**Background**

Builders of model aircraft and small robots need a slim, high-voltage digital position servo. It turns a lever to the angle that a receiver commands and holds it there against a pushrod. We make small drives for the hobby trade and plan 100,000 a year.

**Goals**

- Stall torque 0.72 N m at 8.4 V.
- Hold 0.24 N m for a whole flight, and move against it in spells of a minute.
- Turn 60 degrees in 0.12 s or less, unloaded, at 8.4 V.
- At least 160 degrees of commanded travel, with no more than 1.5 degrees of play at the lever.
- Survive an occasional jammed linkage without burning out.
- Factory cost of 7 euros or less.

**Constraints**

- It drops into a 29.5 x 12.2 mm cut-out, which has a notch 6 mm wide and 1.5 mm deep for the lead in the middle of one end. Servos stand side by side, so the body may be no wider than the cut-out at any height.
- At most 22 mm deep below the mounting face and 18 mm high above it, lever included. At most 20 g with its lead.
- It is held by two 2 mm screws, 35.8 mm apart, in rubber grommets with a 4.5 mm neck.
- The shaft takes standard 25-tooth, 4.9 mm horns and M2.5 horn screws 4 to 6 mm long. The horn supplied takes 0.8 mm pushrod wire at least 8 mm from the axis, with the pushrod leaving on any side.
- Supply 4.8 to 8.4 V and at most 1.6 A, with a pulse signal, through a three-pole plug at 2.54 mm pitch on a lead of at least 150 mm.
- Used outdoors in damp air, dust and light rain; never submerged.
- Our moulds open straight, without slides. Assembly is by hand, with small presses and soldering irons.

**Design reasoning**

### What a stalled pushrod does

I place the outer linkage hole 9.5 mm from the axis. At stall the pushrod pulls 0.72 N m / 9.5 mm = 76 N; at the lasting 0.24 N m it pulls 25 N. Stall sizes the teeth, bearings and horn. The lasting load sizes the heat.

The cut-out sets the other limit. A case of 29 x 11.7 mm leaves room for draft and for a bottom cover that stands 0.1 mm proud.

### Getting 284 to 1 into 11.7 mm

A brushed motor that fits is an N10: 12 mm across, 10 mm over its flats and 12 mm long. It gives 1.35 A x 2.7 mN m/A = 3.65 mN m at stall and runs at 28,000 rpm. With 70% gear efficiency assumed, 0.72 N m needs a ratio of 0.72 / (0.00365 x 0.7) = 282.

I use 44/9 x 45/12 x 48/9 x 32/11 = 284. The speed is 28,000 / 284 = 99 rpm, or 0.10 s for 60 degrees.

| Choice | Alternative | Why it loses |
|---|---|---|
| Four meshes | Three meshes | 6.6 to 1 each; a 9-tooth pinion then needs a 59-tooth wheel, 11.8 mm across at module 0.2, wider than the case |
| Two gears share a pin | A pin for each gear | Axes in line span 5.3 + 5.7 + 5.7 + 6.6 = 23.3 mm; motor and output wheel radii bring it to 34 mm |
| Upright motor | Motor lying down | The can is as long as it is wide, so no length is saved, and a right-angle mesh is added |
| Brushed motor | Brushless motor | Dearer motor and drive electronics, against the 7 euro aim |
| Titanium output gear | Steel | About 0.6 cm³: 2.7 g against 4.7 g, which takes the servo from 19.9 g to about 22 g |
| Ball bearing above, bush below | Plain bearing above | 230 N x 0.1 friction x 3 mm radius = 69 mN m, a tenth of the output |

The first and third gears run on a 1.5 mm pin at x = -1.9. The second runs on a 0.8 mm pin at x = -7.6, almost over the motor at -7.2, so a moulded hood carries that pin above the motor pinion.

### Teeth under load

The third wheel sees 0.72 / 2.91 = 0.25 N m, or 52 N at its 4.8 mm pitch radius. On a 2 mm face at module 0.2, with a form factor near one third, the root stress is 52 / (2 x 0.2 x 0.33) = about 390 MPa. Plastic teeth would break, so the three compound gears are case-hardened steel.

The last mesh carries 0.72 N m / 4.91 mm = 147 N, or 166 N along the line of action. It has module 0.3, a 4.2 mm common face and a 28 degree working angle to spare the output wheel. In 7075-T6 aluminium the flank pressure would still be an estimated 1,130 MPa in a stall, against first yield near 850 MPa, and repeated stalls would dent the teeth and add backlash. The output wheel is already 10.16 mm over its tips, with only about 0.6 mm of case wall beside it, so it cannot grow. The output gear is therefore aged titanium Ti-6Al-4V: being stiffer, it raises the pressure to about 1,330 MPa at the pitch point and 1,460 MPa where one tooth first carries alone, but first yield rises to about 1,700 MPa. At 0.24 N m the higher pressure falls with the square root of load to about 840 MPa. Titanium adds 0.6 cm³ x (4.4 - 2.8) g/cm³ = 1 g and some cost, and its wear against the steel pinion and in the bronze bush has to be tested.

### Holding the output shaft

The ball bearing, 6 x 10 x 3, is centred 15.3 mm above the middle of a 3 x 5 x 3 bronze bush. With the pushrod in the worst direction, the bearing takes 76 x 21.2/15.3 + 166 x 11.5/15.3 = about 230 N. Its static rating is 218 N. The horn's inner holes, 7 mm out, make it worse: 103 x 21.2/15.3 + 166 x 11.5/15.3 = about 267 N. At 0.24 N m on the outer holes it takes 76 N. The bush sees much less in normal running, so a second ball bearing isn't worth its price.

A lug under the output wheel meets the ends of a well in the deck, 5 degrees beyond each end of the 180 degree range. A stall presses it there with 0.72 N m / 3.1 mm = about 230 N.

### Sensing, current and heat

A hollow-shaft potentiometer fits directly on the output gear's stem, so gear backlash doesn't enter the reading. It is 9 mm square and fits beside the motor.

Holding 0.24 N m takes 0.24 / (284 x 0.0027) = 0.31 A, or 0.58 W in the 6 ohm winding. Moving against it takes 0.45 A and 1.2 W. The controller reads motor current at a shunt and cuts a stall back after 2 s.

The board lies flat under motor and sensor. Three 1.2 mm cores are soldered to it and leave through a grommet in the end wall.

### A case that opens straight

The case has three layers. The middle one carries motor, sensor, bush and both pins, and its deck separates gears from electronics. The top cover holds the ball bearing and the ears, so the bearing's load passes to the mounting screws without crossing a joint. The lead slot opens downward, and the bottom cover's tongue closes it; the mould needs no slide.

| Piece | Material | Process | What it asks of the shape |
|---|---|---|---|
| Three case parts | PA6-GF30 | Injection moulding | 0.5 degree draft, no undercuts |
| Horn | Acetal | Injection moulding | Parting under the arms |
| First, second, third gears | 16MnCr5 | Metal injection moulding, reamed, hardened, ground | Wheel and pinion in one; a hob could not run out between them |
| Output gear | Ti-6Al-4V, bought as aged bar | Turned, milled, hobbed, broached | Drum below the wheel smaller than its tooth roots; groove under the spline |
| Motor pinion | Brass C360 | Parted from pinion wire, reamed | Constant section |
| Board | FR4 | Etched, placed, reflowed | Notches for screw columns and sensor posts |
| Grommet | NBR | Compression moulded | Parting at the flange |

At 100,000 a year the moulds are spread thinly, and the compound gears need no tooth cutting. Motor, potentiometer, bearing, bush, pins, screws, lead and plug are bought.

The horn is acetal because it keeps its strength in damp air. An arm 4.9 mm wide and 1.5 mm thick bends to 76 N x 5.85 mm / 6.0 mm³ = 74 MPa in a stall, against 90 MPa.

### Stacking it by hand

1. Press the bush into the deck and the pinion onto the motor. Push the motor in from below and both pins from above.
2. Drop on the first, second and third gears, greased, then the output gear with its bearing.
3. Fit the top cover. From below, push the potentiometer onto the stem's flat, in full view.
4. Slide in the grommet, fit the board and solder motor and sensor.
5. Close with the bottom cover and four 1.4 x 20 screws. Push on the horn.

Removing the horn, screws and top cover gives access to the gears. Motor and sensor must be unsoldered.

### Verdict against the brief

I don't release the servo for production until its titanium output gear has been tested and its bearing load brought within the rating.

| Target | Verdict |
|---|---|
| 0.72 N m stall | Open: 0.72 N m calculated, without margin, and to be tested; the titanium flank stays below first yield, 1,460 against 1,700 MPa, but the bearing is over its static rating, which must be put right first |
| 0.24 N m for a flight | Bearing met, 76 N against 218 N; tooth strength met, roots at 390/3 = 130 MPa in steel and 49 / (0.3 x 4.2 x 0.33) = about 120 MPa in titanium, against endurance above 300 MPa for both; the titanium gear's wear and the heat to be tested |
| 60 degrees in 0.12 s | To be tested: 0.10 s at full speed, without starting and stopping |
| 160 degrees travel | Met, 180 |
| Play up to 1.5 degrees | To be tested; estimate 1 degree |
| Jammed linkage | To be tested; relies on the 2 s cut-back |
| Cut-out and body width | Met: 29.2 x 11.9 mm at the bottom cover; grommet passes through the notch |
| 22 mm below, 18 mm above | Met, 19.3 and 15.9 |
| 20 g | To be weighed: parts 18.1 g + lead 1.5 g + grease and board components 0.3 g = 19.9 g; a lead cut to 160 mm would save 0.3 g |
| Mounting | Met: 4.5 mm holes at 35.8 mm |
| Horn and screw fit | Met: 25 teeth, 4.9 mm; M2.5 thread 5.9 mm deep |
| Pushrod hole at 8 mm, any side | Met: 9.5 mm, four arms; 1 mm holes for 0.8 mm wire |
| Supply, plug and lead | Plug and lead met: three poles at 2.54 mm, about 200 mm; 4.8 to 8.4 V at up to 1.4 A to be tested |
| Damp, dust, light rain | To be tested |
| Straight moulds, hand assembly | Met: drafted walls without undercuts; only press fits, screws and solder |
| 7 euros | Not costed; quotes for all parts and the assembly time must be added up before release; brushed motor, single ball bearing and moulded gears serve it, the titanium gear works against it |

Three weak spots stay open. The worst stall overloads the bearing by about 5%, and by 22% from the 7 mm holes: the horn must lose those holes, and the bearing must stand higher above a bush that stays put, or give way to one with a higher rating. The main pin presses on the cover's nylon with roughly 60 MPa in a stall; if stall tests widen the socket, it needs a metal sleeve. The shaft gap is open above the sealed bearing; if rain gets through, a seal must be added, which isn't in the model yet. The moulds must also hold the gear centres to 0.02 mm.

design.py (build123d, millimetres) builds the pieces and their assembly, and ends with product, the parts list, where each made piece names the folder of its shop programs. Its other words: bodies: what moves as one, the first standing still; joins: how the copies of a body hold; joints: a tree, each at 0 in the pose drawn; couples: gears, screws, belts and cables; cables: drawn only; order: each copy with the way it comes from, and how far; show: about six seconds of the product at work; yearly: how many are made in a year; spec: the ratings, loads, sizes and flows of such a product; drives: what moves each axis; tools: tool points with their payload.

FILE: design.py
"""Mini digital high-voltage servo: 29 mm moulded case, four spur meshes, 25-tooth output, cross horn."""
from math import acos, asin, cos, degrees, hypot, pi, radians, sin, sqrt, tan
from typing import NamedTuple

from build123d import *


# Case. Heights count from the screw heads, on which the servo stands.
CASE_L, CASE_W, CORNER_R = 29, 11.7, 1.2
WALL, RIB, DRAFT = 1, 0.8, 0.5
LIP_H, LIP_PLAY, TOP_LIP_PLAY, LEAD_IN = 1, 0.05, 0.01, 0.3
BASE_Z, SEAT_Z, LOW_SEAM_Z, TOP_SEAM_Z = 0.5, 0.9, 1.8, 17.3
SHOULDER_Z, HUMP_Z, PIP_Z, BOSS_Z = 25.5, 28.7, 29.2, 30.7
EAR_Z, EAR_T, EAR_SPAN, EAR_R = 19.3, 1.9, 40.3, 0.9
EAR_PITCH, EAR_HOLE_D, EAR_SLOT_W = 35.8, 4.5, 2.6
HUMP_WIDE_R, HUMP_NOSE_R, BOSS_D, PIP_D, SHAFT_HOLE_D = 6.25, 4.55, 11.6, 2.2, 6.1
LABEL_X, LABEL_L, LABEL_W, LABEL_R, LABEL_DEPTH = -10.6, 6.2, 10.1, 0.9, 0.2
DIMPLE_D, DIMPLE_DEPTH, NUB_D = 1.4, 0.1, 0.6
EDGE_R, BLEND_R, SEAM_BREAK, PARTING_STEP, BASE_PROUD = 0.2, 0.15, 0.08, 0.02, 0.1
SCREW_X, SCREW_Y, SCREW_D, SCREW_L, HEAD_D, HEAD_SEAT_R = 13.1, 4.4, 1.4, 20, 2.4, 1.6
SCREW_HOLE_D, SCREW_PILOT_D, COLUMN_R = 1.5, 1.15, 1.55
SCREWS = [(i * SCREW_X, j * SCREW_Y) for i in (-1, 1) for j in (-1, 1)]
DECK_Z, DECK_T, LIP_GAP_XS, CORING = 16.2, 0.8, (-4.6, 7.4), (11.5, 2.2, 4)


class Gear(NamedTuple):
    """Involute spur teeth; topping is taken off the outside diameter, thinning off each tooth for the backlash."""
    module: float
    teeth: int
    shift: float
    topping: float = 0
    angle: float = 20
    thinning: float = 0.015

    @property
    def pitch_d(self):
        return self.module * self.teeth

    @property
    def tip_d(self):
        return self.pitch_d + 2 * self.module * (1 + self.shift) - self.topping

    @property
    def root_d(self):
        return self.pitch_d - 2 * self.module * (1.25 - self.shift)


# Gear train, 44/9 x 45/12 x 48/9 x 32/11 = 284 to 1. The last mesh is wide, and works at 28 degrees, for the sake of its titanium wheel.
# Contact ratios are 1.32, 1.37, 1.32 and 1.19, and 1.09 at the least with the axes 0.04 further apart; the horn has 1 degree of play
MOTOR_PINION, FIRST_WHEEL = Gear(0.2, 9, 0.5, 0.05), Gear(0.2, 44, -0.5)
FIRST_PINION, SECOND_WHEEL = Gear(0.2, 12, 0.55, 0.04), Gear(0.2, 45, -0.55)
SECOND_PINION, THIRD_WHEEL = Gear(0.2, 9, 0.5, 0.05), Gear(0.2, 48, -0.5)
THIRD_PINION, OUTPUT_WHEEL = Gear(0.3, 11, 0.6, 0.075, 25, 0.01), Gear(0.3, 32, -0.075, 0, 25)
ROOT_FILLET, GEAR_ROOM, OUTPUT_ROOM = 0.3, 0.15, 0.08  # the fillet's radius is in modules

# Axes: the output, the main pin under the pip, the short pin and the motor. The moulds must hold their distances to 0.02.
OUTPUT_X, PIN_X = 4.7, -1.9
SHORT_PIN_X = PIN_X - (SECOND_PINION.pitch_d + THIRD_WHEEL.pitch_d) / 2
MOTOR_X = PIN_X - (MOTOR_PINION.pitch_d + FIRST_WHEEL.pitch_d) / 2
TRAVEL, OVERTRAVEL, STALL_TORQUE = 180, 5, 0.72

# Gear stack: underside, wheel thickness and overall height of each compound gear. Wheels that overlap lie twice the end float apart
FIRST_Z, FIRST_T, FIRST_H = 16.4, 0.7, 3.6
SECOND_Z, SECOND_T, SECOND_H = 18.9, 0.8, 3.35
THIRD_Z, THIRD_T, THIRD_H = FIRST_Z + FIRST_H, 2, 6.5
FIRST_HUB_D, FIRST_HUB_H, FIRST_RECESS_D, FIRST_RECESS_H = 4.7, 1.8, 3.4, 1.1
MAIN_PIN_D, MAIN_PIN_L, MAIN_PIN_Z, MAIN_BOSS_D = 1.5, 12.5, 15.9, 3
SHORT_PIN_D, SHORT_PIN_L, SHORT_PIN_Z, SHORT_BOSS_D = 0.8, 6.8, 17.8, 1.9
PIN_PLAY, PIN_GRIP, PIN_CHAMFER, THRUST_D, END_FLOAT = 0.02, 0.01, 0.15, 2.6, 0.15
HOOD_R, HOOD_UNDER_Z, HOOD_Z = 3, 17.45, SECOND_Z - END_FLOAT

# Output gear. The spline is the 25T x 4.9 mm of mini servo horns; the thread takes horn screws from M2.5 x 4 to M2.5 x 6.
SPLINE_TEETH, SPLINE_D, SPLINE_ROOT_D, SPLINE_LAND = 25, 4.9, 4.3, 0.1
SPLINE_L, TIP_Z, TIP_CHAMFER = 3.1, 33.7, (0.3, 0.5)
THREAD_D, THREAD_PITCH, THREAD_L, THREAD_SINK_D, DRILL_L = 2.5, 0.45, 5.9, 2.9, 6.8
OUTPUT_Z, OUTPUT_T, COLLAR_D, RELIEF_D, RELIEF_W = 22.3, 4.3, 6.8, 4.2, 0.4
STEM_Z, FLAT_X, FLAT_L = 7.6, 1, 3.3  # the 3 x 2.5 D shaft of hollow-shaft potentiometers
LUG_R, LUG_W, LUG_Z, WELL_WALL = 4.2, 3.1, 14.5, 1.2
TRACK_Z = LUG_Z - GEAR_ROOM
# The ball bearing (MR106-2RS, static rating 218 N) takes 76 N at the rated torque, and 125 to 230 N in a stall, by the pushrod's direction.
# The stop puts 210 N, or 27 MPa, on the bush.
UPPER_BEARING, LOWER_BUSH = (6, 10, 3), (3, 5, 3)  # bore, outside, width
UPPER_BEARING_Z, LOWER_BUSH_Z = 26.75, LUG_Z - 0.05 - LOWER_BUSH[2]
JOURNAL_GRIP, JOURNAL_PLAY, SEAT_GRIP, RING_RELIEF = 0.002, 0.02, 0.02, 0.05
BOSS_ROOF_Z = UPPER_BEARING_Z + UPPER_BEARING[2] + 0.1  # the case closes without loading the balls

# Horn, in acetal, which keeps its strength in damp air: one pushrod bends an arm to 25 MPa at the rated torque and 74 MPa in a stall; it bears 90 in bending
HORN_SPAN, ARM_W, ARM_T, ARM_Z, ARM_BLEND_R = 23.8, 4.9, 1.5, 33.4, 0.8
HUB_D, HUB_Z, HUB_TOP_Z, RECESS_D, WEB_T, HORN_HOLE_D = 7.3, 31, 35.2, 5.8, 0.8, 2.6
LINK_HOLE_D, LINK_RADII = 1, (7, 9.5)
SOCKET_ROOT_D, SOCKET_GRIP = 4.4, 0.03
HORN_ANGLE = -30.5
OUTPUT_ANGLE = HORN_ANGLE + 2 * 360 / SPLINE_TEETH  # the horn sits two teeth off the stop lug

# Motor (size N10), potentiometer and board. A step on the motor's plastic brush cap holds it off the board, whose back parts stand clear of the floor
MOTOR_D, MOTOR_FLATS, MOTOR_L, MOTOR_Z = 12, 10, 12, DECK_Z - DECK_T
MOTOR_BOSS_D, MOTOR_BOSS_H, MOTOR_TAIL_D, MOTOR_SHAFT_D, MOTOR_SHAFT_L = 4, 0.6, 3, 0.8, 1.9
MOTOR_STEP_D, MOTOR_STEP_H, MOTOR_TAB_Y, MOTOR_TAB_W, MOTOR_TAB_T, LEG_END_Z = 4, 0.2, 3.1, 0.9, 0.2, 1.8
MOTOR_PINION_Z, MOTOR_PINION_H, MOTOR_PINION_GRIP = 16.15, 1.1, 0.015
POT_W, POT_H, POT_Z, POT_CHAMFER, POT_ROTOR_D, ROTOR_GRIP = 9, 4, 10.6, 0.3, 4.6, 0.04
POT_LEG_Y, POT_LEG_PITCH, POT_LEG_D, POST_L, POST_NOTCH = -2.6, 2, 0.6, 1.6, (2, 1.6, 0.5)
BOARD_T, BOARD_W, BOARD_ENDS, BOARD_NECK_W, BOARD_NOTCH_X = 0.8, 9.4, (-12.5, 12.4), 5.2, 11.2
BOARD_Z = MOTOR_Z - MOTOR_L - MOTOR_STEP_H - BOARD_T
TAIL_HOLE_D, TAB_HOLE_D, LEG_HOLE_D, BOARD_CORNER_R, LEAD_HOLE_D, LEAD_PAD_X, LEAD_PAD_PITCH = 3.1, 1.2, 0.8, 1, 0.7, 9.6, 1.5
MOTOR_TABS = [(MOTOR_X, side * MOTOR_TAB_Y) for side in (-1, 1)]
POT_LEGS = [(OUTPUT_X + k * POT_LEG_PITCH, POT_LEG_Y) for k in (-1, 0, 1)]
LEAD_PADS = [(LEAD_PAD_X, lane * LEAD_PAD_PITCH) for lane in (-1, 0, 1)]
LEDGE_T, LEDGE_Y, RIB_GRIP, PILOT_PLAY = 0.9, 4, 0.045, 0.02

# Lead
CORE_D, LEAD_Z = 1.2, 5.5
GROMMET_W, GROMMET_H, GROMMET_R, GROMMET_PROUD = 5.2, 2.8, 0.5, 0.4
GROMMET_FLANGE_H, GROMMET_FLANGE_T, GROMMET_SQUEEZE = 3.8, 0.9, 0.35
COIL_AT, COIL_R, COIL_TURNS, COIL_TOP_Z = (50, -11), 11, 2.25, 4.4
PLUG_L, PLUG_W, PLUG_T, PLUG_PITCH = 14, 7.9, 2.6, 2.54  # JR three-pole servo plug

SWELL = (TOP_SEAM_Z - LOW_SEAM_Z) / 2 * tan(radians(DRAFT))  # the middle case is drafted about its half height
ON_FLOOR = (Align.CENTER, Align.CENTER, Align.MIN)


def up(z):
    return Plane.XY.offset(z)


def down(z):
    """The plane at height z that faces down; x keeps its sense."""
    return Plane((0, 0, z), x_dir=(1, 0, 0), z_dir=(0, 0, -1))


def lean(height):
    return height * tan(radians(DRAFT))


def polar(r, angle):
    return r * cos(radians(angle)), r * sin(radians(angle))


def half_tooth(gear, d):
    """Half the angle that a tooth takes at diameter d."""
    involute = lambda a: tan(a) - a
    alpha = radians(gear.angle)
    thickness = gear.module * (pi / 2 + 2 * gear.shift * tan(alpha)) - gear.thinning
    return degrees(thickness / gear.pitch_d + involute(alpha) - involute(acos(min(gear.pitch_d * cos(alpha) / d, 1))))


def toothed(gear, tip_d=None):
    """The outline of a gear with rounded roots and a tooth on +x."""
    tip_d, step, r = tip_d or gear.tip_d, 360 / gear.teeth, ROOT_FILLET * gear.module
    base_d, centre_d = gear.pitch_d * cos(radians(gear.angle)), gear.root_d + 2 * r
    at = lambda d, side: polar(d / 2, side * half_tooth(gear, d))
    if centre_d > hypot(base_d, 2 * r):  # the fillet meets the involute
        blend_d = hypot(base_d, sqrt(centre_d ** 2 - base_d ** 2) - 2 * r)
        root_angle = half_tooth(gear, centre_d) + degrees(2 * r / base_d)
    else:  # it meets the radial flank under the base circle
        blend_d = sqrt(centre_d ** 2 - 4 * r ** 2)
        root_angle = half_tooth(gear, base_d) + degrees(asin(2 * r / centre_d))
    foot_d = max(blend_d, base_d)
    with BuildLine() as tooth:
        for side in (-1, 1):
            Spline(*[at(foot_d + (tip_d - foot_d) * (k / 5) ** 2, side) for k in range(6)])
            if foot_d > blend_d:
                Line(at(blend_d, side), at(foot_d, side))
            RadiusArc(at(blend_d, side), polar(gear.root_d / 2, side * root_angle), side * r)
        ThreePointArc(at(tip_d, -1), at(tip_d, 0), at(tip_d, 1))
        ThreePointArc(*[polar(gear.root_d / 2, angle) for angle in (root_angle, step / 2, step - root_angle)])
    with BuildSketch() as outline:
        add(Face(Wire([edge.rotate(Axis.Z, k * step) for k in range(gear.teeth) for edge in tooth.edges()])))
    return outline.sketch


def serration(tip_d, root_d):
    """The corners of the spline's straight flanks between two diameters, four to a tooth, with a tooth on +x."""
    step = 360 / SPLINE_TEETH
    at_tip, at_root = degrees(SPLINE_LAND / SPLINE_D), step / 2 - degrees(SPLINE_LAND / SPLINE_ROOT_D)
    half = lambda d: at_tip + (at_root - at_tip) * (SPLINE_D - d) / (SPLINE_D - SPLINE_ROOT_D)
    return [polar(d / 2, k * step + side * half(d)) for k in range(SPLINE_TEETH) for d, side in ((root_d, -1), (tip_d, -1), (tip_d, 1), (root_d, 1))]


def case_outline(inset=0):
    with BuildSketch() as outline:
        RectangleRounded(CASE_L - 2 * inset, CASE_W - 2 * inset, max(CORNER_R - inset, 0.4))
    return outline.sketch


def corners(r):
    """The four corners of the case, each reaching r past its screw."""
    with BuildSketch() as outline:
        with GridLocations(2 * (SCREW_X + WALL), 2 * (SCREW_Y + WALL), 2, 2):
            RectangleRounded(2 * (r + WALL), 2 * (r + WALL), r)
    return outline.sketch


def room_outline(inset, column_r):
    """The inside of the case, with a screw column standing in each corner."""
    with BuildSketch() as outline:
        Rectangle(CASE_L - 2 * inset, CASE_W - 2 * inset)
        add(corners(column_r), mode=Mode.SUBTRACT)
    return outline.sketch


def egg(wide_r, nose_r):
    """Two circles, on the output and on the main pin, and their tangents."""
    slant = 90 + degrees(asin((wide_r - nose_r) / (OUTPUT_X - PIN_X)))
    with BuildSketch() as outline:
        with BuildLine():
            wide = CenterArc((OUTPUT_X, 0), wide_r, -slant, 2 * slant)
            nose = CenterArc((PIN_X, 0), nose_r, slant, 360 - 2 * slant)
            Line(wide @ 1, nose @ 0)
            Line(nose @ 1, wide @ 0)
        make_face()
    return outline.sketch


def sector(x, r, start, size):
    with BuildSketch() as outline:
        with BuildLine():
            arc = CenterArc((x, 0), r, start, size)
            Polyline(arc @ 1, (x, 0), arc @ 0)
        make_face()
    return outline.sketch


def disc(x, d, y=0):
    with BuildSketch() as outline:
        with Locations((x, y)):
            Circle(d / 2)
    return outline.sketch


def drafted(sketch, z0, z1, angle=DRAFT):
    """An outline drawn from z0 to z1, narrowing by the mould's draft."""
    with BuildPart() as prism:
        extrude(up(z0) * sketch, amount=z1 - z0, dir=(0, 0, 1))
        draft(prism.faces().filter_by(Plane.XY, reverse=True), up(z0), angle if z1 > z0 else -angle)
    return prism.part


def eased(body, end=-1):
    """The body with the edges of its top face (or, at end 0, its bottom face) rounded."""
    with BuildPart() as rounded:
        add(body)
        fillet(rounded.faces().sort_by(Axis.Z)[end].edges(), EDGE_R)
    return rounded.part


def broken(body, size, end=-1):
    """The same with a chamfer."""
    with BuildPart() as chamfered:
        add(body)
        chamfer(chamfered.faces().sort_by(Axis.Z)[end].edges(), size)
    return chamfered.part


def blended(sketch, z0, z1):
    """An outline drawn up from the face at z0, with a blend round its foot and a footing under that face."""
    with BuildPart() as body:
        with BuildSketch(up(z0)):
            add(sketch)
            offset(amount=BLEND_R + 0.02)
        extrude(amount=-WALL / 2)
        add(drafted(sketch, z0, z1))
        fillet(body.faces().filter_by(Plane.XY).sort_by(Axis.Z)[1].inner_wires()[0].edges(), BLEND_R)
    return body.part


def turned(profile):
    """A solid of revolution about z from its (diameter, z) corners."""
    with BuildPart() as body:
        with BuildSketch(Plane.XZ):
            Polygon(*[(d / 2, z) for d, z in profile], align=None)
        revolve(axis=Axis.Z)
    return body.part


def blocks(length, width, places):
    with BuildSketch() as outline:
        with Locations(*places):
            Rectangle(length, width)
    return outline.sketch


def socket(x, d, mouth_z, floor_z):
    """A blind hole for a pin, with a lead-in, and a floor that follows the pin's chamfer."""
    edge = PIN_CHAMFER if floor_z > mouth_z else -PIN_CHAMFER
    return Pos(x, 0) * turned([(0, mouth_z), (d + 2 * PIN_CHAMFER, mouth_z), (d, mouth_z + edge), (d, floor_z - edge), (d - 2 * PIN_CHAMFER, floor_z), (0, floor_z)])


def make_top_cover():
    ceiling_z, socket_z = THIRD_Z + THIRD_H + END_FLOAT, SECOND_Z + SECOND_H + END_FLOAT
    gear_r, mouth = OUTPUT_WHEEL.tip_d / 2 + OUTPUT_ROOM, 2 * lean(UPPER_BEARING_Z - TOP_SEAM_Z)
    with BuildSketch() as ears:
        RectangleRounded(EAR_SPAN, CASE_W, EAR_R)
    with BuildSketch() as ear_hole:
        Circle(EAR_HOLE_D / 2)
        Rectangle(EAR_HOLE_D, EAR_SLOT_W, align=(Align.MIN, Align.CENTER))
    with BuildSketch() as label:
        with Locations((LABEL_X, 0)):
            RectangleRounded(LABEL_L, LABEL_W, LABEL_R)
    with BuildSketch() as pip:
        with Locations((PIN_X + PIP_D / 2, 0)):
            SlotCenterToCenter(PIP_D, PIP_D)
    sides = drafted(case_outline(), EAR_Z, BOSS_Z + 1)
    shoulder = blended(case_outline(lean(EAR_T)), EAR_Z + EAR_T, SHOULDER_Z) & drafted(ears.sketch, EAR_Z, BOSS_Z)
    hump = blended(egg(HUMP_WIDE_R, HUMP_NOSE_R), SHOULDER_Z, HUMP_Z) & sides
    boss = eased(blended(disc(OUTPUT_X, BOSS_D), HUMP_Z, BOSS_Z)) & sides
    with BuildPart() as room:
        add(drafted(room_outline(WALL, COLUMN_R), TOP_SEAM_Z, SHOULDER_Z - WALL))
        add(drafted(disc(SHORT_PIN_X, THRUST_D + 0.3), SHOULDER_Z - WALL, socket_z), mode=Mode.SUBTRACT)
        add(drafted(disc(PIN_X, THIRD_WHEEL.tip_d + 2 * GEAR_ROOM + mouth / 2), TOP_SEAM_Z, socket_z))
        add(drafted(disc(OUTPUT_X, 2 * gear_r + mouth), TOP_SEAM_Z, UPPER_BEARING_Z) - drafted(disc(PIN_X, THRUST_D), UPPER_BEARING_Z, ceiling_z))
        add(drafted(egg(gear_r - 0.4, HUMP_NOSE_R - WALL), SHOULDER_Z - WALL, HUMP_Z - WALL) - drafted(egg(gear_r + 0.5, THRUST_D / 2 + 0.4), HUMP_Z - WALL, ceiling_z))
    with BuildPart() as cover:
        # The mould parts under the ears, where it leaves a fine step; hump and boss are cut flush with the sides
        add(eased(drafted(ears.sketch, EAR_Z, EAR_Z + EAR_T)))
        add(eased(shoulder))
        add(broken(drafted(case_outline(PARTING_STEP), EAR_Z, TOP_SEAM_Z), SEAM_BREAK, 0))
        add(eased(hump))
        add(boss)
        add(eased(blended(pip.sketch, HUMP_Z, PIP_Z)))
        with PolarLocations(EAR_PITCH / 2, 2):
            add(drafted(ear_hole.sketch, EAR_Z + EAR_T, EAR_Z), mode=Mode.SUBTRACT)
        # Label recess, with a dimple in its middle
        label_z = SHOULDER_Z - LABEL_DEPTH
        add(drafted(label.sketch, SHOULDER_Z, label_z, 30), mode=Mode.SUBTRACT)
        with Locations((LABEL_X, 0)):
            add(turned([(NUB_D, label_z), (DIMPLE_D, label_z), (NUB_D + DIMPLE_DEPTH, label_z - DIMPLE_DEPTH)]), mode=Mode.SUBTRACT)
        add(drafted(disc(OUTPUT_X, SHAFT_HOLE_D), BOSS_ROOF_Z, BOSS_Z), mode=Mode.SUBTRACT)
        add(room.part, mode=Mode.SUBTRACT)
        # Bearing seat, relieved over the inner ring, pin sockets and screw pilots
        seat_d = UPPER_BEARING[1] - SEAT_GRIP
        with Locations((OUTPUT_X, 0)):
            add(turned([(0, ceiling_z), (seat_d + 0.2, ceiling_z), (seat_d + 0.2, UPPER_BEARING_Z), (seat_d, UPPER_BEARING_Z + LEAD_IN), (seat_d, BOSS_ROOF_Z), (0, BOSS_ROOF_Z)]),
                mode=Mode.SUBTRACT)
        add(drafted(disc(OUTPUT_X, COLLAR_D + 1), BOSS_ROOF_Z, BOSS_ROOF_Z + RING_RELIEF, 30), mode=Mode.SUBTRACT)
        add(socket(PIN_X, MAIN_PIN_D, ceiling_z, MAIN_PIN_Z + MAIN_PIN_L + 0.1), mode=Mode.SUBTRACT)
        add(socket(SHORT_PIN_X, SHORT_PIN_D, socket_z, SHORT_PIN_Z + SHORT_PIN_L + 0.1), mode=Mode.SUBTRACT)
        with Locations(*[down(TOP_SEAM_Z) * Pos(x, y) for x, y in SCREWS]):
            CounterSinkHole(SCREW_PILOT_D / 2, SCREW_HOLE_D / 2, SHOULDER_Z - 2 * WALL - TOP_SEAM_Z, 60)
    return cover.part


def lead_slot():
    """The slot in the end wall that takes the grommet and the bottom cover's tongue."""
    with BuildSketch() as plan:
        with Locations((CASE_L / 2 - WALL / 2, 0)):
            Rectangle(2 * WALL, GROMMET_W)
    with BuildPart() as slot:
        add(drafted(plan.sketch, LOW_SEAM_Z, LEAD_Z + GROMMET_H / 2))
        fillet(slot.edges().filter_by(Axis.X).group_by(Axis.Z)[-1], GROMMET_R)
    return slot.part


def motor_outline(grip=0, play=0):
    with BuildSketch() as outline:
        Circle(MOTOR_D / 2 + play)
        Rectangle(2 * MOTOR_D, MOTOR_FLATS - 2 * grip, mode=Mode.INTERSECT)
    return outline.sketch


def motor_pocket():
    """Grips the motor's flats under the deck, centres its boss, and runs on, tapered, as the room for its pinion."""
    seat_d, seat_z = MOTOR_BOSS_D + PILOT_PLAY, MOTOR_Z + MOTOR_BOSS_H
    with BuildPart() as pocket:
        add(drafted(motor_outline(RIB_GRIP, PILOT_PLAY), MOTOR_Z, LOW_SEAM_Z, -DRAFT))
        add(turned([(0, MOTOR_Z), (seat_d + 0.3, MOTOR_Z), (seat_d, MOTOR_Z + 0.2), (seat_d, seat_z), (MOTOR_BOSS_D - 0.2, HOOD_UNDER_Z), (0, HOOD_UNDER_Z)]))
    return Pos(MOTOR_X, 0) * pocket.part


def stop_track():
    """The well in the deck in which the stop lug swings; its two ends are the stops, and take 45 MPa in a stall"""
    swing, r = TRAVEL / 2 + OVERTRAVEL, LUG_R + GEAR_ROOM
    with BuildSketch() as outline:
        add(sector(0, r + WALL, -swing, 2 * swing))
        for side in -1, 1:
            Rectangle(r + WALL, LUG_W, rotation=side * swing, align=(Align.MIN, Align.CENTER))
        Circle(r, mode=Mode.INTERSECT)
        Circle(LOWER_BUSH[1] / 2 + 0.2)
    return drafted(Pos(OUTPUT_X, 0) * outline.sketch, TRACK_Z, TOP_SEAM_Z + LIP_H, -DRAFT)


def make_middle_case():
    board_top, pot_foot, reach, lip_z = BOARD_Z + BOARD_T, POT_Z - POT_H, CASE_W / 2 - WALL / 2, TOP_SEAM_Z + LIP_H
    cup_d, wheel_room = LOWER_BUSH[1] + 2 * WALL, disc(PIN_X, FIRST_WHEEL.tip_d + 2 * GEAR_ROOM)
    # The ribs stand closer at the deck by what their draft takes off down to the potentiometer's flanks
    pot_half = POT_W / 2 - RIB_GRIP - lean(MOTOR_Z - POT_Z + POT_CHAMFER)

    def rib_pair(x, width, inner_y, foot_z):
        """A rib on each side wall, hanging from the deck."""
        return [drafted(blocks(width, reach - inner_y, [(x, side * (reach + inner_y) / 2)]), MOTOR_Z, foot_z) for side in (-1, 1)]

    with BuildSketch() as tray:
        add(room_outline(WALL + RIB, COLUMN_R + RIB))
        split(bisect_by=Plane.YZ.offset(PIN_X), keep=Keep.BOTTOM)
        add(wheel_room)
        add(blocks(OUTPUT_X - PIN_X, LOWER_BUSH[1] - WALL, [((OUTPUT_X + PIN_X) / 2, 0)]))
        with Locations((CORING[0], 0)):
            RectangleRounded(*CORING[1:], RIB / 2)
    with BuildSketch() as well:
        add(disc(OUTPUT_X, 2 * (LUG_R + GEAR_ROOM + WELL_WALL)))
        add(blocks(pot_half + LEDGE_T / 2, 2 * reach, [(OUTPUT_X - (pot_half + LEDGE_T / 2) / 2, 0)]))
        Rectangle(CASE_L, 2 * reach, mode=Mode.INTERSECT)
    with BuildSketch() as hood:
        add(disc(MOTOR_X, 2 * HOOD_R))
        add(wheel_room, mode=Mode.SUBTRACT)
    with BuildPart() as case:
        add(broken(drafted(case_outline(-SWELL), LOW_SEAM_Z, TOP_SEAM_Z), SEAM_BREAK))
        # A close lip at each end sets the top cover, and with it the upper ends of the pins; the deck lies sunk between them
        add(broken(drafted(room_outline(WALL + TOP_LIP_PLAY, COLUMN_R + TOP_LIP_PLAY), TOP_SEAM_Z, lip_z), LEAD_IN))
        add(drafted(blocks(LIP_GAP_XS[1] - LIP_GAP_XS[0], CASE_W, [(sum(LIP_GAP_XS) / 2, 0)]), TOP_SEAM_Z, lip_z, -DRAFT), mode=Mode.SUBTRACT)
        add([drafted(pocket, DECK_Z, lip_z, -DRAFT) for pocket in tray.faces()], mode=Mode.SUBTRACT)
        add(drafted(room_outline(WALL - SWELL, COLUMN_R), LOW_SEAM_Z, MOTOR_Z), mode=Mode.SUBTRACT)
        add(lead_slot(), mode=Mode.SUBTRACT)
        # Six ribs grip the potentiometer; the four at its corners run on as ledges for the board
        for side in -1, 1:
            add(rib_pair(OUTPUT_X + side * (pot_half + LEDGE_T / 2), LEDGE_T, LEDGE_Y, board_top))
            add(rib_pair(OUTPUT_X + side * (pot_half + LEDGE_T / 2), LEDGE_T, POT_W / 2 - 1.2, pot_foot))
        add(rib_pair(OUTPUT_X, 2 * RIB, pot_half, pot_foot))
        # Cup for the stop track and the bush, tied to both side walls
        add(drafted(well.sketch, MOTOR_Z, TRACK_Z - WALL))
        add(drafted(disc(OUTPUT_X, cup_d), MOTOR_Z, POT_Z))
        add(drafted(blocks(2 * RIB, 2 * reach, [(OUTPUT_X, 0)]), MOTOR_Z, POT_Z))
        add(stop_track(), mode=Mode.SUBTRACT)
        with Locations((OUTPUT_X, 0, TRACK_Z)):
            CounterSinkHole((LOWER_BUSH[1] - SEAT_GRIP) / 2, LOWER_BUSH[1] / 2 + 0.15, TRACK_Z - LOWER_BUSH_Z, 50)
        add(drafted(disc(OUTPUT_X, LOWER_BUSH[0] + 0.6), POT_Z, LOWER_BUSH_Z), mode=Mode.SUBTRACT)
        # The hood carries the short pin over the motor pinion, and stands clear of the first wheel, which drops straight onto its pin
        add(drafted(hood.sketch, DECK_Z, HOOD_Z))
        add(drafted(disc(SHORT_PIN_X, SHORT_BOSS_D), HOOD_Z, SECOND_Z))
        add(motor_pocket(), mode=Mode.SUBTRACT)
        # The main pin's boss stands up inside the first gear's hub; both pins are pressed in
        add(drafted(disc(PIN_X, MAIN_BOSS_D), DECK_Z, FIRST_Z + FIRST_RECESS_H))
        add(socket(PIN_X, MAIN_PIN_D - PIN_GRIP, FIRST_Z + FIRST_RECESS_H, MAIN_PIN_Z), mode=Mode.SUBTRACT)
        add(socket(SHORT_PIN_X, SHORT_PIN_D - PIN_GRIP, SECOND_Z, SHORT_PIN_Z), mode=Mode.SUBTRACT)
        with Locations(*[(x, y, TOP_SEAM_Z) for x, y in SCREWS]):
            Hole(SCREW_HOLE_D / 2, TOP_SEAM_Z - LOW_SEAM_Z)
    return case.part


def make_bottom_cover():
    inset, column, lip_z, floor_z = WALL - SWELL + LIP_PLAY, COLUMN_R + LIP_PLAY, BOARD_Z - LIP_PLAY, BASE_Z + RIB
    with BuildPart() as cover:
        add(eased(drafted(case_outline(-BASE_PROUD), LOW_SEAM_Z, BASE_Z), 0))
        add([drafted(corner, SEAT_Z, BASE_Z, -20) for corner in corners(HEAD_SEAT_R).faces()], mode=Mode.SUBTRACT)
        # The lip enters the middle case and keeps board and motor from sinking
        add(drafted(room_outline(inset, column), LOW_SEAM_Z, lip_z))
        add(drafted(room_outline(inset + RIB, column + RIB), lip_z, floor_z), mode=Mode.SUBTRACT)
        # Two posts pass the board and carry the potentiometer
        for side in -1, 1:
            add(drafted(blocks(POST_L, RIB, [(OUTPUT_X, side * (CASE_W / 2 - inset - LIP_PLAY - RIB / 2))]), floor_z, POT_Z - POT_H))
        # The tongue shuts the lead slot and squeezes the grommet onto the cores
        add(drafted(blocks(inset, GROMMET_W - 2 * LIP_PLAY, [((CASE_L - inset) / 2, 0)]), LOW_SEAM_Z, LEAD_Z - GROMMET_H / 2 + GROMMET_SQUEEZE))
        add(drafted(blocks(LEDGE_T, GROMMET_W - 2 * LIP_PLAY, [(CASE_L / 2 - inset, 0)]), LOW_SEAM_Z, lip_z))
        with Locations(*[(x, y, LOW_SEAM_Z) for x, y in SCREWS]):
            Hole(SCREW_HOLE_D / 2, LOW_SEAM_Z - SEAT_Z)
    return cover.part


def make_grommet():
    """Along z from the flange, which lies against the inside of the end wall."""
    with BuildSketch() as nose:
        RectangleRounded(GROMMET_H, GROMMET_W, GROMMET_R)
    with BuildSketch() as flange:
        RectangleRounded(GROMMET_FLANGE_H, GROMMET_W + 0.2, GROMMET_R)
    with BuildPart() as grommet:
        add(eased(drafted(nose.sketch, 0, WALL + GROMMET_PROUD)))
        add(drafted(flange.sketch, 0, -GROMMET_FLANGE_T))
        with BuildSketch():
            SlotOverall(3 * CORE_D, CORE_D, rotation=90)
        extrude(amount=WALL + GROMMET_PROUD, both=True, mode=Mode.SUBTRACT)
    return grommet.part


def make_horn():
    with BuildSketch() as cross:
        SlotOverall(HORN_SPAN, ARM_W)
        SlotOverall(HORN_SPAN, ARM_W, rotation=90)
        fillet(cross.vertices().sort_by_distance((0, 0, 0))[:4], ARM_BLEND_R)
    with BuildPart() as horn:
        add(eased(drafted(cross.sketch, ARM_Z, ARM_Z + ARM_T)))
        add(eased(drafted(disc(0, HUB_D), ARM_Z, HUB_Z), 0))
        add(drafted(disc(0, HUB_D - 0.3), ARM_Z + ARM_T, HUB_TOP_Z, 30))
        add(drafted(disc(0, RECESS_D), HUB_TOP_Z, TIP_Z + WEB_T, 5), mode=Mode.SUBTRACT)
        # Socket for the 25T x 4.9 mm spline, a push fit on the tips of the teeth
        with BuildSketch(up(HUB_Z)):
            Polygon(*serration(SPLINE_D - SOCKET_GRIP, SOCKET_ROOT_D), align=None)
        extrude(amount=TIP_Z - HUB_Z, mode=Mode.SUBTRACT)
        with Locations(down(HUB_Z)):
            CounterSinkHole(HORN_HOLE_D / 2, SPLINE_D / 2 + 0.1, HUB_TOP_Z - HUB_Z, 90)
        for r in LINK_RADII:
            with Locations(up(ARM_Z + ARM_T)), PolarLocations(r, 4):
                Hole(LINK_HOLE_D / 2, ARM_T)
    return horn.part


def output_profile():
    """The turned outline of the output gear, (diameter, z): the stem's side up to the wheel, and the spline's side on from there."""
    lower, upper, wheel = LOWER_BUSH[0] - JOURNAL_PLAY, UPPER_BEARING[0] + JOURNAL_GRIP, OUTPUT_WHEEL.tip_d
    face_z, shoulder_z = OUTPUT_Z + OUTPUT_T, TIP_Z - SPLINE_L - RELIEF_W
    return ([(lower - 2 * LEAD_IN, STEM_Z), (lower, STEM_Z + 2 * LEAD_IN), (lower, LUG_Z), (2 * LUG_R, LUG_Z), (2 * LUG_R, OUTPUT_Z), (wheel, OUTPUT_Z)],
            [(wheel, face_z), (COLLAR_D, face_z), (COLLAR_D, UPPER_BEARING_Z), (upper, UPPER_BEARING_Z), (upper, shoulder_z - LEAD_IN), (upper - 2 * LEAD_IN, shoulder_z),
             (SPLINE_D, shoulder_z), (SPLINE_D, TIP_Z - TIP_CHAMFER[1]), (SPLINE_D - 2 * TIP_CHAMFER[0], TIP_Z)])


def make_output_gear():
    stem_side, spline_side = output_profile()
    with BuildPart() as gear:
        add(turned([(0, STEM_Z), *stem_side, *spline_side, (0, TIP_Z)]))
        with BuildSketch(up(OUTPUT_Z)):
            Circle(OUTPUT_WHEEL.tip_d)
            add(toothed(OUTPUT_WHEEL, OUTPUT_WHEEL.tip_d + 0.02), mode=Mode.SUBTRACT)
        extrude(amount=OUTPUT_T, mode=Mode.SUBTRACT)
        # The spline, and under it the groove in which its broach runs out
        with BuildSketch(up(TIP_Z - SPLINE_L)):
            Circle(SPLINE_D)
            Polygon(*serration(SPLINE_D + 0.04, SPLINE_ROOT_D), align=None, mode=Mode.SUBTRACT)
        extrude(amount=SPLINE_L, mode=Mode.SUBTRACT)
        with BuildSketch(up(TIP_Z - SPLINE_L)):
            Circle(SPLINE_D)
            Circle(RELIEF_D / 2, mode=Mode.SUBTRACT)
        extrude(amount=-RELIEF_W, mode=Mode.SUBTRACT)
        # The drum under the wheel is milled to a web that passes the third wheel, stiffens the stem and is the stop lug
        with BuildSketch(up(LUG_Z)):
            Circle(LUG_R + 0.5)
            with Locations((LUG_R / 2, 0)):
                SlotCenterToCenter(LUG_R, LUG_W, mode=Mode.SUBTRACT)
        extrude(amount=OUTPUT_Z - LUG_Z, mode=Mode.SUBTRACT)
        # Flat for the potentiometer's rotor, on the lug's side
        with Locations((FLAT_X, 0, STEM_Z)):
            Box(LUG_W, LUG_W, FLAT_L, align=(Align.MIN, Align.CENTER, Align.MIN), mode=Mode.SUBTRACT)
        # M2.5 for the horn screw that goes in once the linkage is set
        core, sink = THREAD_D - THREAD_PITCH, (THREAD_SINK_D - THREAD_D) / 2
        add(turned([(0, TIP_Z), (THREAD_SINK_D, TIP_Z), (THREAD_D, TIP_Z - sink), (THREAD_D, TIP_Z - THREAD_L), (core, TIP_Z - THREAD_L),
                    (core, TIP_Z - DRILL_L), (0, TIP_Z - DRILL_L - core / 2 * tan(radians(20)))]), mode=Mode.SUBTRACT)
    return gear.part


def bore(d, z0, z1):
    """A through hole with a lead-in at its lower end."""
    return turned([(0, z0), (d + 2 * PIN_CHAMFER, z0), (d, z0 + PIN_CHAMFER), (d, z1), (0, z1)])


def compound_gear(wheel, thickness, pinion, height, pin_d):
    """Wheel and pinion in one, bored to run greased on their pin."""
    with BuildPart() as gear:
        extrude(toothed(wheel), amount=thickness)
        extrude(toothed(pinion), amount=height)
        add(bore(pin_d + PIN_PLAY, 0, height), mode=Mode.SUBTRACT)
    return gear.part


def make_first_gear():
    """Its hub is hollow, and rides on the main pin's boss."""
    with BuildPart() as gear:
        extrude(toothed(FIRST_WHEEL), amount=FIRST_T)
        add(drafted(disc(0, FIRST_HUB_D), FIRST_T, FIRST_HUB_H))
        extrude(toothed(FIRST_PINION), amount=FIRST_H)
        add(drafted(disc(0, FIRST_RECESS_D), 0, FIRST_RECESS_H), mode=Mode.SUBTRACT)
        add(bore(MAIN_PIN_D + PIN_PLAY, FIRST_RECESS_H, FIRST_H), mode=Mode.SUBTRACT)
    return gear.part


def make_second_gear():
    return compound_gear(SECOND_WHEEL, SECOND_T, SECOND_PINION, SECOND_H, SHORT_PIN_D)


def make_third_gear():
    return compound_gear(THIRD_WHEEL, THIRD_T, THIRD_PINION, THIRD_H, MAIN_PIN_D)


def make_motor_pinion():
    """Reamed to H6, under the size of the motor's h6 shaft."""
    with BuildPart() as part:
        extrude(toothed(MOTOR_PINION), amount=MOTOR_PINION_H)
        add(bore(MOTOR_SHAFT_D - MOTOR_PINION_GRIP, 0, MOTOR_PINION_H), mode=Mode.SUBTRACT)
    return part.part


def make_board():
    """Notched for the screw columns and for the bottom cover's posts."""
    left, right = BOARD_ENDS
    with BuildPart() as board:
        with BuildSketch() as outline:
            Rectangle(2 * BOARD_NOTCH_X, BOARD_W)
            with Locations(((left + right) / 2, 0)):
                Rectangle(right - left, BOARD_NECK_W)
            fillet([v for v in outline.vertices() if abs(abs(v.X) - BOARD_NOTCH_X) < 0.01 and abs(v.Y) < BOARD_W / 2 - 0.1], BOARD_CORNER_R)
            with Locations((MOTOR_X, 0)):
                Circle(TAIL_HOLE_D / 2, mode=Mode.SUBTRACT)
            with Locations(*MOTOR_TABS):
                Circle(TAB_HOLE_D / 2, mode=Mode.SUBTRACT)
            with Locations(*POT_LEGS):
                Circle(LEG_HOLE_D / 2, mode=Mode.SUBTRACT)
            with Locations(*LEAD_PADS):
                Circle(LEAD_HOLE_D / 2, mode=Mode.SUBTRACT)
            with Locations((OUTPUT_X, 0)), GridLocations(0, BOARD_W, 1, 2):
                RectangleRounded(*POST_NOTCH, mode=Mode.SUBTRACT)
        extrude(amount=BOARD_T)
    return board.part


# Bought parts, by their outer sizes
def make_motor_can():
    """Front face at z = 0. The rear face, its step and its tail are the plastic brush cap, through which the two tabs come."""
    with BuildPart() as can:
        extrude(motor_outline(), amount=-MOTOR_L)
        chamfer(can.faces().sort_by(Axis.Z)[-1].edges(), LEAD_IN)
        Cylinder(MOTOR_BOSS_D / 2, MOTOR_BOSS_H, align=ON_FLOOR)
        with Locations(down(-MOTOR_L)):
            Cylinder(MOTOR_STEP_D / 2, MOTOR_STEP_H, align=ON_FLOOR)
            Cylinder(MOTOR_TAIL_D / 2, MOTOR_STEP_H + BOARD_T, align=ON_FLOOR)
            with GridLocations(0, 2 * MOTOR_TAB_Y, 1, 2):
                Box(MOTOR_TAB_W, MOTOR_TAB_T, MOTOR_Z - MOTOR_L - LEG_END_Z, align=ON_FLOOR)
        with Locations((0, 0, -MOTOR_L)):
            Cylinder(MOTOR_SHAFT_D / 2 + 0.03, MOTOR_L + MOTOR_BOSS_H, align=ON_FLOOR, mode=Mode.SUBTRACT)
    return can.part


def make_motor_shaft():
    d = MOTOR_SHAFT_D
    return turned([(0, -MOTOR_L), (d, -MOTOR_L), (d, MOTOR_SHAFT_L - 0.1), (d - 0.2, MOTOR_SHAFT_L), (0, MOTOR_SHAFT_L)])


def make_pot_body():
    """Front face at z = 0; its three legs reach down through the board."""
    with BuildPart() as body:
        with BuildSketch():
            RectangleRounded(POT_W, POT_W, 0.5)
        extrude(amount=-POT_H)
        chamfer(body.faces().sort_by(Axis.Z)[-1].edges(), POT_CHAMFER)
        Hole(POT_ROTOR_D / 2 + 0.03)
        with Locations(*[(x - OUTPUT_X, y, LEG_END_Z - POT_Z) for x, y in POT_LEGS]):
            Cylinder(POT_LEG_D / 2, POT_Z - POT_H - LEG_END_Z, align=ON_FLOOR)
    return body.part


def make_pot_shaft():
    """The hollow plastic rotor. Its D hole has a coned mouth, shows from below, and is tight on the stem and its flat, so that the sensor has no backlash."""
    with BuildSketch() as hole:
        Circle((LOWER_BUSH[0] - JOURNAL_PLAY - ROTOR_GRIP) / 2)
        split(bisect_by=Plane.YZ.offset(FLAT_X - ROTOR_GRIP / 2), keep=Keep.BOTTOM)
    with BuildPart() as rotor:
        with BuildSketch(up(0.1 - POT_H)):
            Circle(POT_ROTOR_D / 2)
            add(hole.sketch, mode=Mode.SUBTRACT)
        extrude(amount=POT_H - 0.2)
        chamfer(rotor.faces().sort_by(Axis.Z)[-1].inner_wires()[0].edges(), LEAD_IN)
    return rotor.part


def bearing_ring(size, outer):
    """The outer ring carries the two shields or seals."""
    bore, d, width = size
    inner_d, race_d, edge = bore + (d - bore) * 0.28, d - (d - bore) * 0.28, 0.1
    if not outer:
        return turned([(bore + 2 * edge, 0), (inner_d, 0), (inner_d, width), (bore + 2 * edge, width), (bore, width - edge), (bore, edge)])
    return turned([(race_d, 0), (d - 2 * edge, 0), (d, edge), (d, width - edge), (d - 2 * edge, width), (race_d, width), (race_d, width - edge),
                   (inner_d + 0.1, width - edge), (inner_d + 0.1, edge), (race_d, edge)])


def make_upper_outer_ring():
    return bearing_ring(UPPER_BEARING, True)


def make_upper_inner_ring():
    return bearing_ring(UPPER_BEARING, False)


def make_lower_bush():
    inside, outside, length = LOWER_BUSH
    edge = PIN_CHAMFER
    return turned([(inside + 2 * edge, 0), (outside - 2 * edge, 0), (outside, edge), (outside, length - edge), (outside - 2 * edge, length),
                   (inside + 2 * edge, length), (inside, length - edge), (inside, edge)])


def dowel(d, length):
    return turned([(0, 0), (d - 2 * PIN_CHAMFER, 0), (d, PIN_CHAMFER), (d, length - PIN_CHAMFER), (d - 2 * PIN_CHAMFER, length), (0, length)])


def make_main_pin():
    return dowel(MAIN_PIN_D, MAIN_PIN_L)


def make_short_pin():
    return dowel(SHORT_PIN_D, SHORT_PIN_L)


def make_case_screw():
    with BuildPart() as screw:
        add(turned([(0, -SCREW_L), (SCREW_D - 0.4, -SCREW_L), (SCREW_D, 0.4 - SCREW_L), (SCREW_D, 0), (HEAD_D, 0), (HEAD_D, SEAT_Z), (0, SEAT_Z)]))
        fillet(screw.edges().group_by(Axis.Z)[-1], 0.3)
        for plane in Plane.XZ, Plane.YZ:
            with BuildSketch(plane):
                Polygon((-0.25, 0.25), (0.25, 0.25), (0.65, SEAT_Z), (-0.65, SEAT_Z), align=None)
            extrude(amount=0.15, both=True, mode=Mode.SUBTRACT)
    return screw.part


def make_plug():
    """The cores enter at x = 0; two chamfers key it in the receiver."""
    with BuildPart() as plug:
        Box(PLUG_L, PLUG_W, PLUG_T, align=(Align.MIN, Align.CENTER, Align.MIN))
        chamfer(plug.edges().filter_by(Axis.X).group_by(Axis.Z)[-1], 0.5)
        for x, size in (0, CORE_D + 0.3), (PLUG_L, 0.9):
            with Locations((x, 0, PLUG_T / 2)), GridLocations(0, PLUG_PITCH, 1, 3):
                Box(6, size, size, mode=Mode.SUBTRACT)
        with Locations((PLUG_L * 0.6, 0, PLUG_T)), GridLocations(0, PLUG_PITCH, 1, 3):
            Box(3, 1.4, 0.8, mode=Mode.SUBTRACT)
    return plug.part


def meshing(angle, gear, toward, mate):
    """The angle at which a mate, lying in the direction toward, meshes with a gear that stands at angle."""
    return toward + 180 + 180 / mate.teeth - (angle - toward) * gear.teeth / mate.teeth


THIRD_ANGLE = meshing(OUTPUT_ANGLE, OUTPUT_WHEEL, 180, THIRD_PINION)
SECOND_ANGLE = meshing(THIRD_ANGLE, THIRD_WHEEL, 180, SECOND_PINION)
FIRST_ANGLE = meshing(SECOND_ANGLE, SECOND_WHEEL, 0, FIRST_PINION)
MOTOR_ANGLE = meshing(FIRST_ANGLE, FIRST_WHEEL, 180, MOTOR_PINION)
PLUG_AT = (COIL_AT[0] + COIL_R, COIL_AT[1] - 10, 0)

def core(lane):
    """One core of the lead, from its pad through the grommet and a hank to the plug; lane 1 is the rearmost."""
    y, r, ahead = lane * CORE_D, COIL_R + lane * CORE_D, [1, 0, 0]
    way = [([LEAD_PAD_X, lane * LEAD_PAD_PITCH, BOARD_Z + BOARD_T], [0.3, 0, 1]), ([CASE_L / 2 - WALL - GROMMET_FLANGE_T / 2, y, LEAD_Z], ahead),
           ([CASE_L / 2 + GROMMET_PROUD + 1, y, LEAD_Z], ahead), ([25, y, COIL_TOP_Z], [1, 0, -0.08]), ([36, y, COIL_TOP_Z], ahead)]
    steps = round(8 * COIL_TURNS)
    for k in range(steps + 1):
        dx, dy = polar(r, 90 - 45 * k)
        way.append(([COIL_AT[0] + dx, COIL_AT[1] + dy, COIL_TOP_Z + (PLUG_T / 2 - COIL_TOP_Z) * k / steps], [dy / r, -dx / r, 0]))
    way.append(([PLUG_AT[0] + lane * PLUG_PITCH, PLUG_AT[1] - 2.5, PLUG_T / 2], [0, -1, 0]))
    return [["case", at, heading] for at, heading in way]


def made(folder, material, finish):
    return {"folder": folder, "material": material, "finish": finish}


def couple(follows, drive, small, large, between):
    return {"follows": follows, "drive": drive, "ratio": -large.teeth / small.teeth, "between": between}


MOTOR = "brushed DC motor N10, 12 x 10 x 12, neodymium magnets, plastic brush cap, 8.4 V, 1.4 A and 3.8 mN m at stall, 28000 rpm"
POT = "rotary potentiometer 5 kohm linear, 9 mm, 220 degrees, hollow rotor for a 3 mm D shaft"
BEARING = "ball bearing MR106-2RS 6 x 10 x 3"
GREASE = "lithium-soap synthetic gear grease with PTFE, NLGI 1, safe on plastics"
UP, DOWN = [0, 0, 1], [0, 0, -1]

product = {
    "name": "Mini digital servo",
    "yearly": 100000,
    "pieces": {
        "Top cover": made("top_cover", "PA6-GF30", "#2b2b2f plastic"),
        "Middle case": made("middle_case", "PA6-GF30", "#2b2b2f plastic"),
        "Bottom cover": made("bottom_cover", "PA6-GF30", "#2b2b2f plastic"),
        "Horn": made("horn", "acetal (POM)", "#ecebe8 plastic"),
        "Grommet": made("grommet", "rubber NBR", "black rubber"),
        "Output gear": made("output_gear", "titanium Ti-6Al-4V, aged", "steel"),
        "Third gear": made("third_gear", "case-hardening steel 16MnCr5", "steel"),
        "Second gear": made("second_gear", "case-hardening steel 16MnCr5", "steel"),
        "First gear": made("first_gear", "case-hardening steel 16MnCr5", "steel"),
        "Motor pinion": made("motor_pinion", "brass C360", "brass"),
        "Board": made("board", "FR4", "green plastic"),
        "Motor can": {"bought": MOTOR, "material": "steel", "finish": "zinc steel", "grams": 4.4},
        "Motor shaft": {"bought": MOTOR, "material": "steel", "finish": "steel", "grams": 0.06},
        "Pot body": {"bought": POT, "material": "PBT", "finish": "#4c9a5a plastic", "grams": 0.6},
        "Pot shaft": {"bought": POT, "material": "acetal (POM)", "finish": "white plastic", "grams": 0.05},
        "Upper outer ring": {"bought": BEARING, "material": "steel", "finish": "steel", "grams": 0.45},
        "Upper inner ring": {"bought": BEARING, "material": "steel", "finish": "steel", "grams": 0.25},
        "Lower bush": {"bought": "oil-filled sintered bronze bush 3 x 5 x 3", "material": "sintered bronze", "finish": "bronze", "grams": 0.25},
        "Main pin": {"bought": "hardened and ground pin 1.5 x 12.5, DIN 5402", "material": "bearing steel 100Cr6", "finish": "steel", "grams": 0.18},
        "Short pin": {"bought": "hardened and ground pin 0.8 x 6.8, DIN 5402", "material": "bearing steel 100Cr6", "finish": "steel", "grams": 0.03},
        "Case screw": {"bought": "thread-forming pan head screw 1.4 x 20, cross recess", "material": "steel", "finish": "blackened steel", "grams": 0.22,
                       "threads": [{"male": True, "d": SCREW_D, "pitch": -0.45, "from": [0, 0, 6 - SCREW_L], "to": [0, 0, -SCREW_L]}]},
        "Plug": {"bought": "JR servo plug, 3 poles at 2.54 mm: 8.4 V 3 A DC power and signal", "material": "PBT", "finish": "black plastic", "grams": 0.5},
    },
    "bodies": {
        "case": ["Middle case-1"],
        "output": ["Output gear-1", "Horn-1", "Upper inner ring-1", "Pot shaft-1"],
        "third gear": ["Third gear-1"],
        "second gear": ["Second gear-1"],
        "first gear": ["First gear-1"],
        "rotor": ["Motor shaft-1", "Motor pinion-1"],
    },
    "joins": [
        ["Horn-1", "Output gear-1", "press"],
        ["Upper inner ring-1", "Output gear-1", "press"],
        ["Upper outer ring-1", "Top cover-1", "press"],
        ["Lower bush-1", "Middle case-1", "press"],
        ["Main pin-1", "Middle case-1", "press"],
        ["Short pin-1", "Middle case-1", "press"],
        ["Pot shaft-1", "Output gear-1", "press"],
        ["Motor pinion-1", "Motor shaft-1", "press"],
        # The motor is pinched on its flats and the potentiometer between ribs; the bottom cover backs both
        ["Motor can-1", "Middle case-1", "press"],
        ["Pot body-1", "Middle case-1", "press"],
        ["Motor can-1", "Board-1", "solder"],
        ["Pot body-1", "Board-1", "solder"],
    ],
    # The output's range is the controller's; the lug meets its stops 5 degrees further on.
    "joints": [
        {"name": "output", "type": "hinge", "on": "case", "moves": "output", "at": [OUTPUT_X, 0, UPPER_BEARING_Z], "axis": UP, "range": [-TRAVEL / 2 - OUTPUT_ANGLE, TRAVEL / 2 - OUTPUT_ANGLE]},
        {"name": "third gear", "type": "hinge", "on": "case", "moves": "third gear", "at": [PIN_X, 0, THIRD_Z], "axis": UP},
        {"name": "second gear", "type": "hinge", "on": "case", "moves": "second gear", "at": [SHORT_PIN_X, 0, SECOND_Z], "axis": UP},
        {"name": "first gear", "type": "hinge", "on": "case", "moves": "first gear", "at": [PIN_X, 0, FIRST_Z], "axis": UP},
        {"name": "rotor", "type": "hinge", "on": "case", "moves": "rotor", "at": [MOTOR_X, 0, MOTOR_Z], "axis": UP},
    ],
    "couples": [
        couple("third gear", "output", THIRD_PINION, OUTPUT_WHEEL, ["Third gear-1", "Output gear-1"]),
        couple("second gear", "third gear", SECOND_PINION, THIRD_WHEEL, ["Second gear-1", "Third gear-1"]),
        couple("first gear", "second gear", FIRST_PINION, SECOND_WHEEL, ["First gear-1", "Second gear-1"]),
        couple("rotor", "first gear", MOTOR_PINION, FIRST_WHEEL, ["Motor pinion-1", "First gear-1"]),
    ],
    # 1.35 A x 2.7 mN m/A x 284 x 0.7 (greased) = 0.72 N m at stall; 28000 rpm / 284 = 590 degrees a second, 0.10 s for 60 degrees
    "drives": [{"joint": "output", "by": ["Motor can-1", "Motor shaft-1"], "rated": 0.24, "peak": STALL_TORQUE, "speed": 590, "brake": False}],
    # The load is a pushrod's 25 N across the arm, not a weight
    "tools": [{"on": "Horn-1", "at": [OUTPUT_X + polar(LINK_RADII[-1], HORN_ANGLE)[0], polar(LINK_RADII[-1], HORN_ANGLE)[1], ARM_Z + ARM_T], "payload_kg": 2.5}],
    # Supply: 4.8 to 8.4 V, 1.4 A at the peak, from the receiver by the red and brown cores (26 AWG) to the plated holes J1.
    # Logic: 3.3 V, 10 mA, from regulator U2, for controller U1 and the potentiometer.
    # Motor: 6 ohm, 1.35 A at stall, from the bridge Q1 to Q4 (30 V, 12 A), which coasts, drives or brakes; its tabs are soldered into the board.
    # U1 reads the motor current at shunt R2, brakes before it reverses, and sums the winding's heat from it: a stall is cut back after 2 s, and the lasting current to 0.32 A.
    # Holding the rated torque takes 0.31 A and 0.58 W, for friction then helps; moving against it, for spells of a minute, 0.45 A and 1.2 W.
    # Potentiometer: its legs are soldered into the board; the wiper reaches an analogue input of U1.
    # Signal: the orange core, through R1 to U1; R8 holds it low while nothing drives it. There is no holding brake and no stop button: the receiver's supply cuts the drive.
    "cables": [{"d": CORE_D, "finish": colour, "through": core(lane)} for lane, colour in ((1, "#f59a1b plastic"), (0, "#dc2a28 plastic"), (-1, "#6b3a36 plastic"))],
    "order": [
        {"put": ["Middle case-1"]},
        {"put": ["Lower bush-1"], "from": UP, "travel": 10},
        {"group": "motor", "steps": [{"put": ["Motor can-1", "Motor shaft-1"]}, {"put": ["Motor pinion-1"], "from": UP, "travel": 4}]},
        {"put": ["@motor"], "from": DOWN, "travel": 20},
        {"put": ["Main pin-1", "Short pin-1"], "from": UP, "travel": 8},
        # Each gear is greased on its pin, its teeth and its thrust faces as it goes on, 0.15 g in all
        {"put": ["First gear-1"], "from": UP, "travel": 14, "grease": GREASE},
        {"put": ["Second gear-1"], "from": UP, "travel": 12, "grease": GREASE},
        {"put": ["Third gear-1"], "from": UP, "travel": 10, "grease": GREASE},
        {"group": "output gear", "steps": [{"put": ["Output gear-1"]}, {"put": ["Upper outer ring-1", "Upper inner ring-1"], "from": UP, "travel": 8}]},
        {"put": ["@output gear"], "from": UP, "travel": 23, "grease": GREASE},
        {"put": ["Top cover-1"], "from": UP, "travel": 18},
        # The potentiometer goes onto the stem's flat, which is in full view from below, with the output at mid travel
        {"put": ["Pot body-1", "Pot shaft-1"], "from": DOWN, "travel": 12},
        # Grommet, board and plug come joined by the lead, and go in together
        {"put": ["Grommet-1"], "from": DOWN, "travel": 8},
        {"put": ["Board-1"], "from": DOWN, "travel": 6},
        {"put": ["Plug-1"], "from": UP, "travel": 5},
        {"put": ["Bottom cover-1"], "from": DOWN, "travel": 8},
        {"put": [f"Case screw-{n}" for n in range(1, 5)], "from": DOWN, "travel": 22},
        {"put": ["Horn-1"], "from": UP, "travel": 6},
    ],
    "show": [
        {"move": {"output": 85}, "seconds": 1.2},
        {"move": {"output": -85}, "seconds": 1.8},
        {"move": {"output": -40}, "seconds": 0.7},
        {"move": {"output": 5}, "seconds": 0.7},
        {"move": {"output": 50}, "seconds": 0.7},
        {"move": {"output": 0}, "seconds": 0.9},
    ],
    "spec": {"grams": 19.9, "volts": 8.4, "loads": [{"joint": "output", "newton_metres": STALL_TORQUE}]},
}

if __name__ == "__main__":
    screw = make_case_screw()
    assembly = Compound(children=[
        Location((0, 0, 0)) * make_middle_case(),  # Middle case-1
        Location((0, 0, 0)) * make_top_cover(),  # Top cover-1
        Location((0, 0, 0)) * make_bottom_cover(),  # Bottom cover-1
        *[Location((x, y, SEAT_Z), (180, 0, 0)) * screw for x, y in SCREWS],  # Case screw
        Location((OUTPUT_X, 0, 0), HORN_ANGLE) * make_horn(),  # Horn-1
        Location((OUTPUT_X, 0, 0), OUTPUT_ANGLE) * make_output_gear(),  # Output gear-1
        Location((OUTPUT_X, 0, UPPER_BEARING_Z)) * make_upper_outer_ring(),  # Upper outer ring-1
        Location((OUTPUT_X, 0, UPPER_BEARING_Z)) * make_upper_inner_ring(),  # Upper inner ring-1
        Location((OUTPUT_X, 0, LOWER_BUSH_Z)) * make_lower_bush(),  # Lower bush-1
        Location((PIN_X, 0, MAIN_PIN_Z)) * make_main_pin(),  # Main pin-1
        Location((SHORT_PIN_X, 0, SHORT_PIN_Z)) * make_short_pin(),  # Short pin-1
        Location((PIN_X, 0, THIRD_Z), THIRD_ANGLE) * make_third_gear(),  # Third gear-1
        Location((SHORT_PIN_X, 0, SECOND_Z), SECOND_ANGLE) * make_second_gear(),  # Second gear-1
        Location((PIN_X, 0, FIRST_Z), FIRST_ANGLE) * make_first_gear(),  # First gear-1
        Location((MOTOR_X, 0, MOTOR_PINION_Z), MOTOR_ANGLE) * make_motor_pinion(),  # Motor pinion-1
        Location((MOTOR_X, 0, MOTOR_Z)) * make_motor_can(),  # Motor can-1
        Location((MOTOR_X, 0, MOTOR_Z)) * make_motor_shaft(),  # Motor shaft-1
        Location((OUTPUT_X, 0, POT_Z)) * make_pot_body(),  # Pot body-1
        Location((OUTPUT_X, 0, POT_Z), OUTPUT_ANGLE) * make_pot_shaft(),  # Pot shaft-1
        Location((0, 0, BOARD_Z)) * make_board(),  # Board-1
        Location((CASE_L / 2 - WALL + SWELL - lean(LEAD_Z), 0, LEAD_Z), (0, 90, 0)) * make_grommet(),  # Grommet-1
        Location(PLUG_AT, -90) * make_plug(),  # Plug-1
    ])
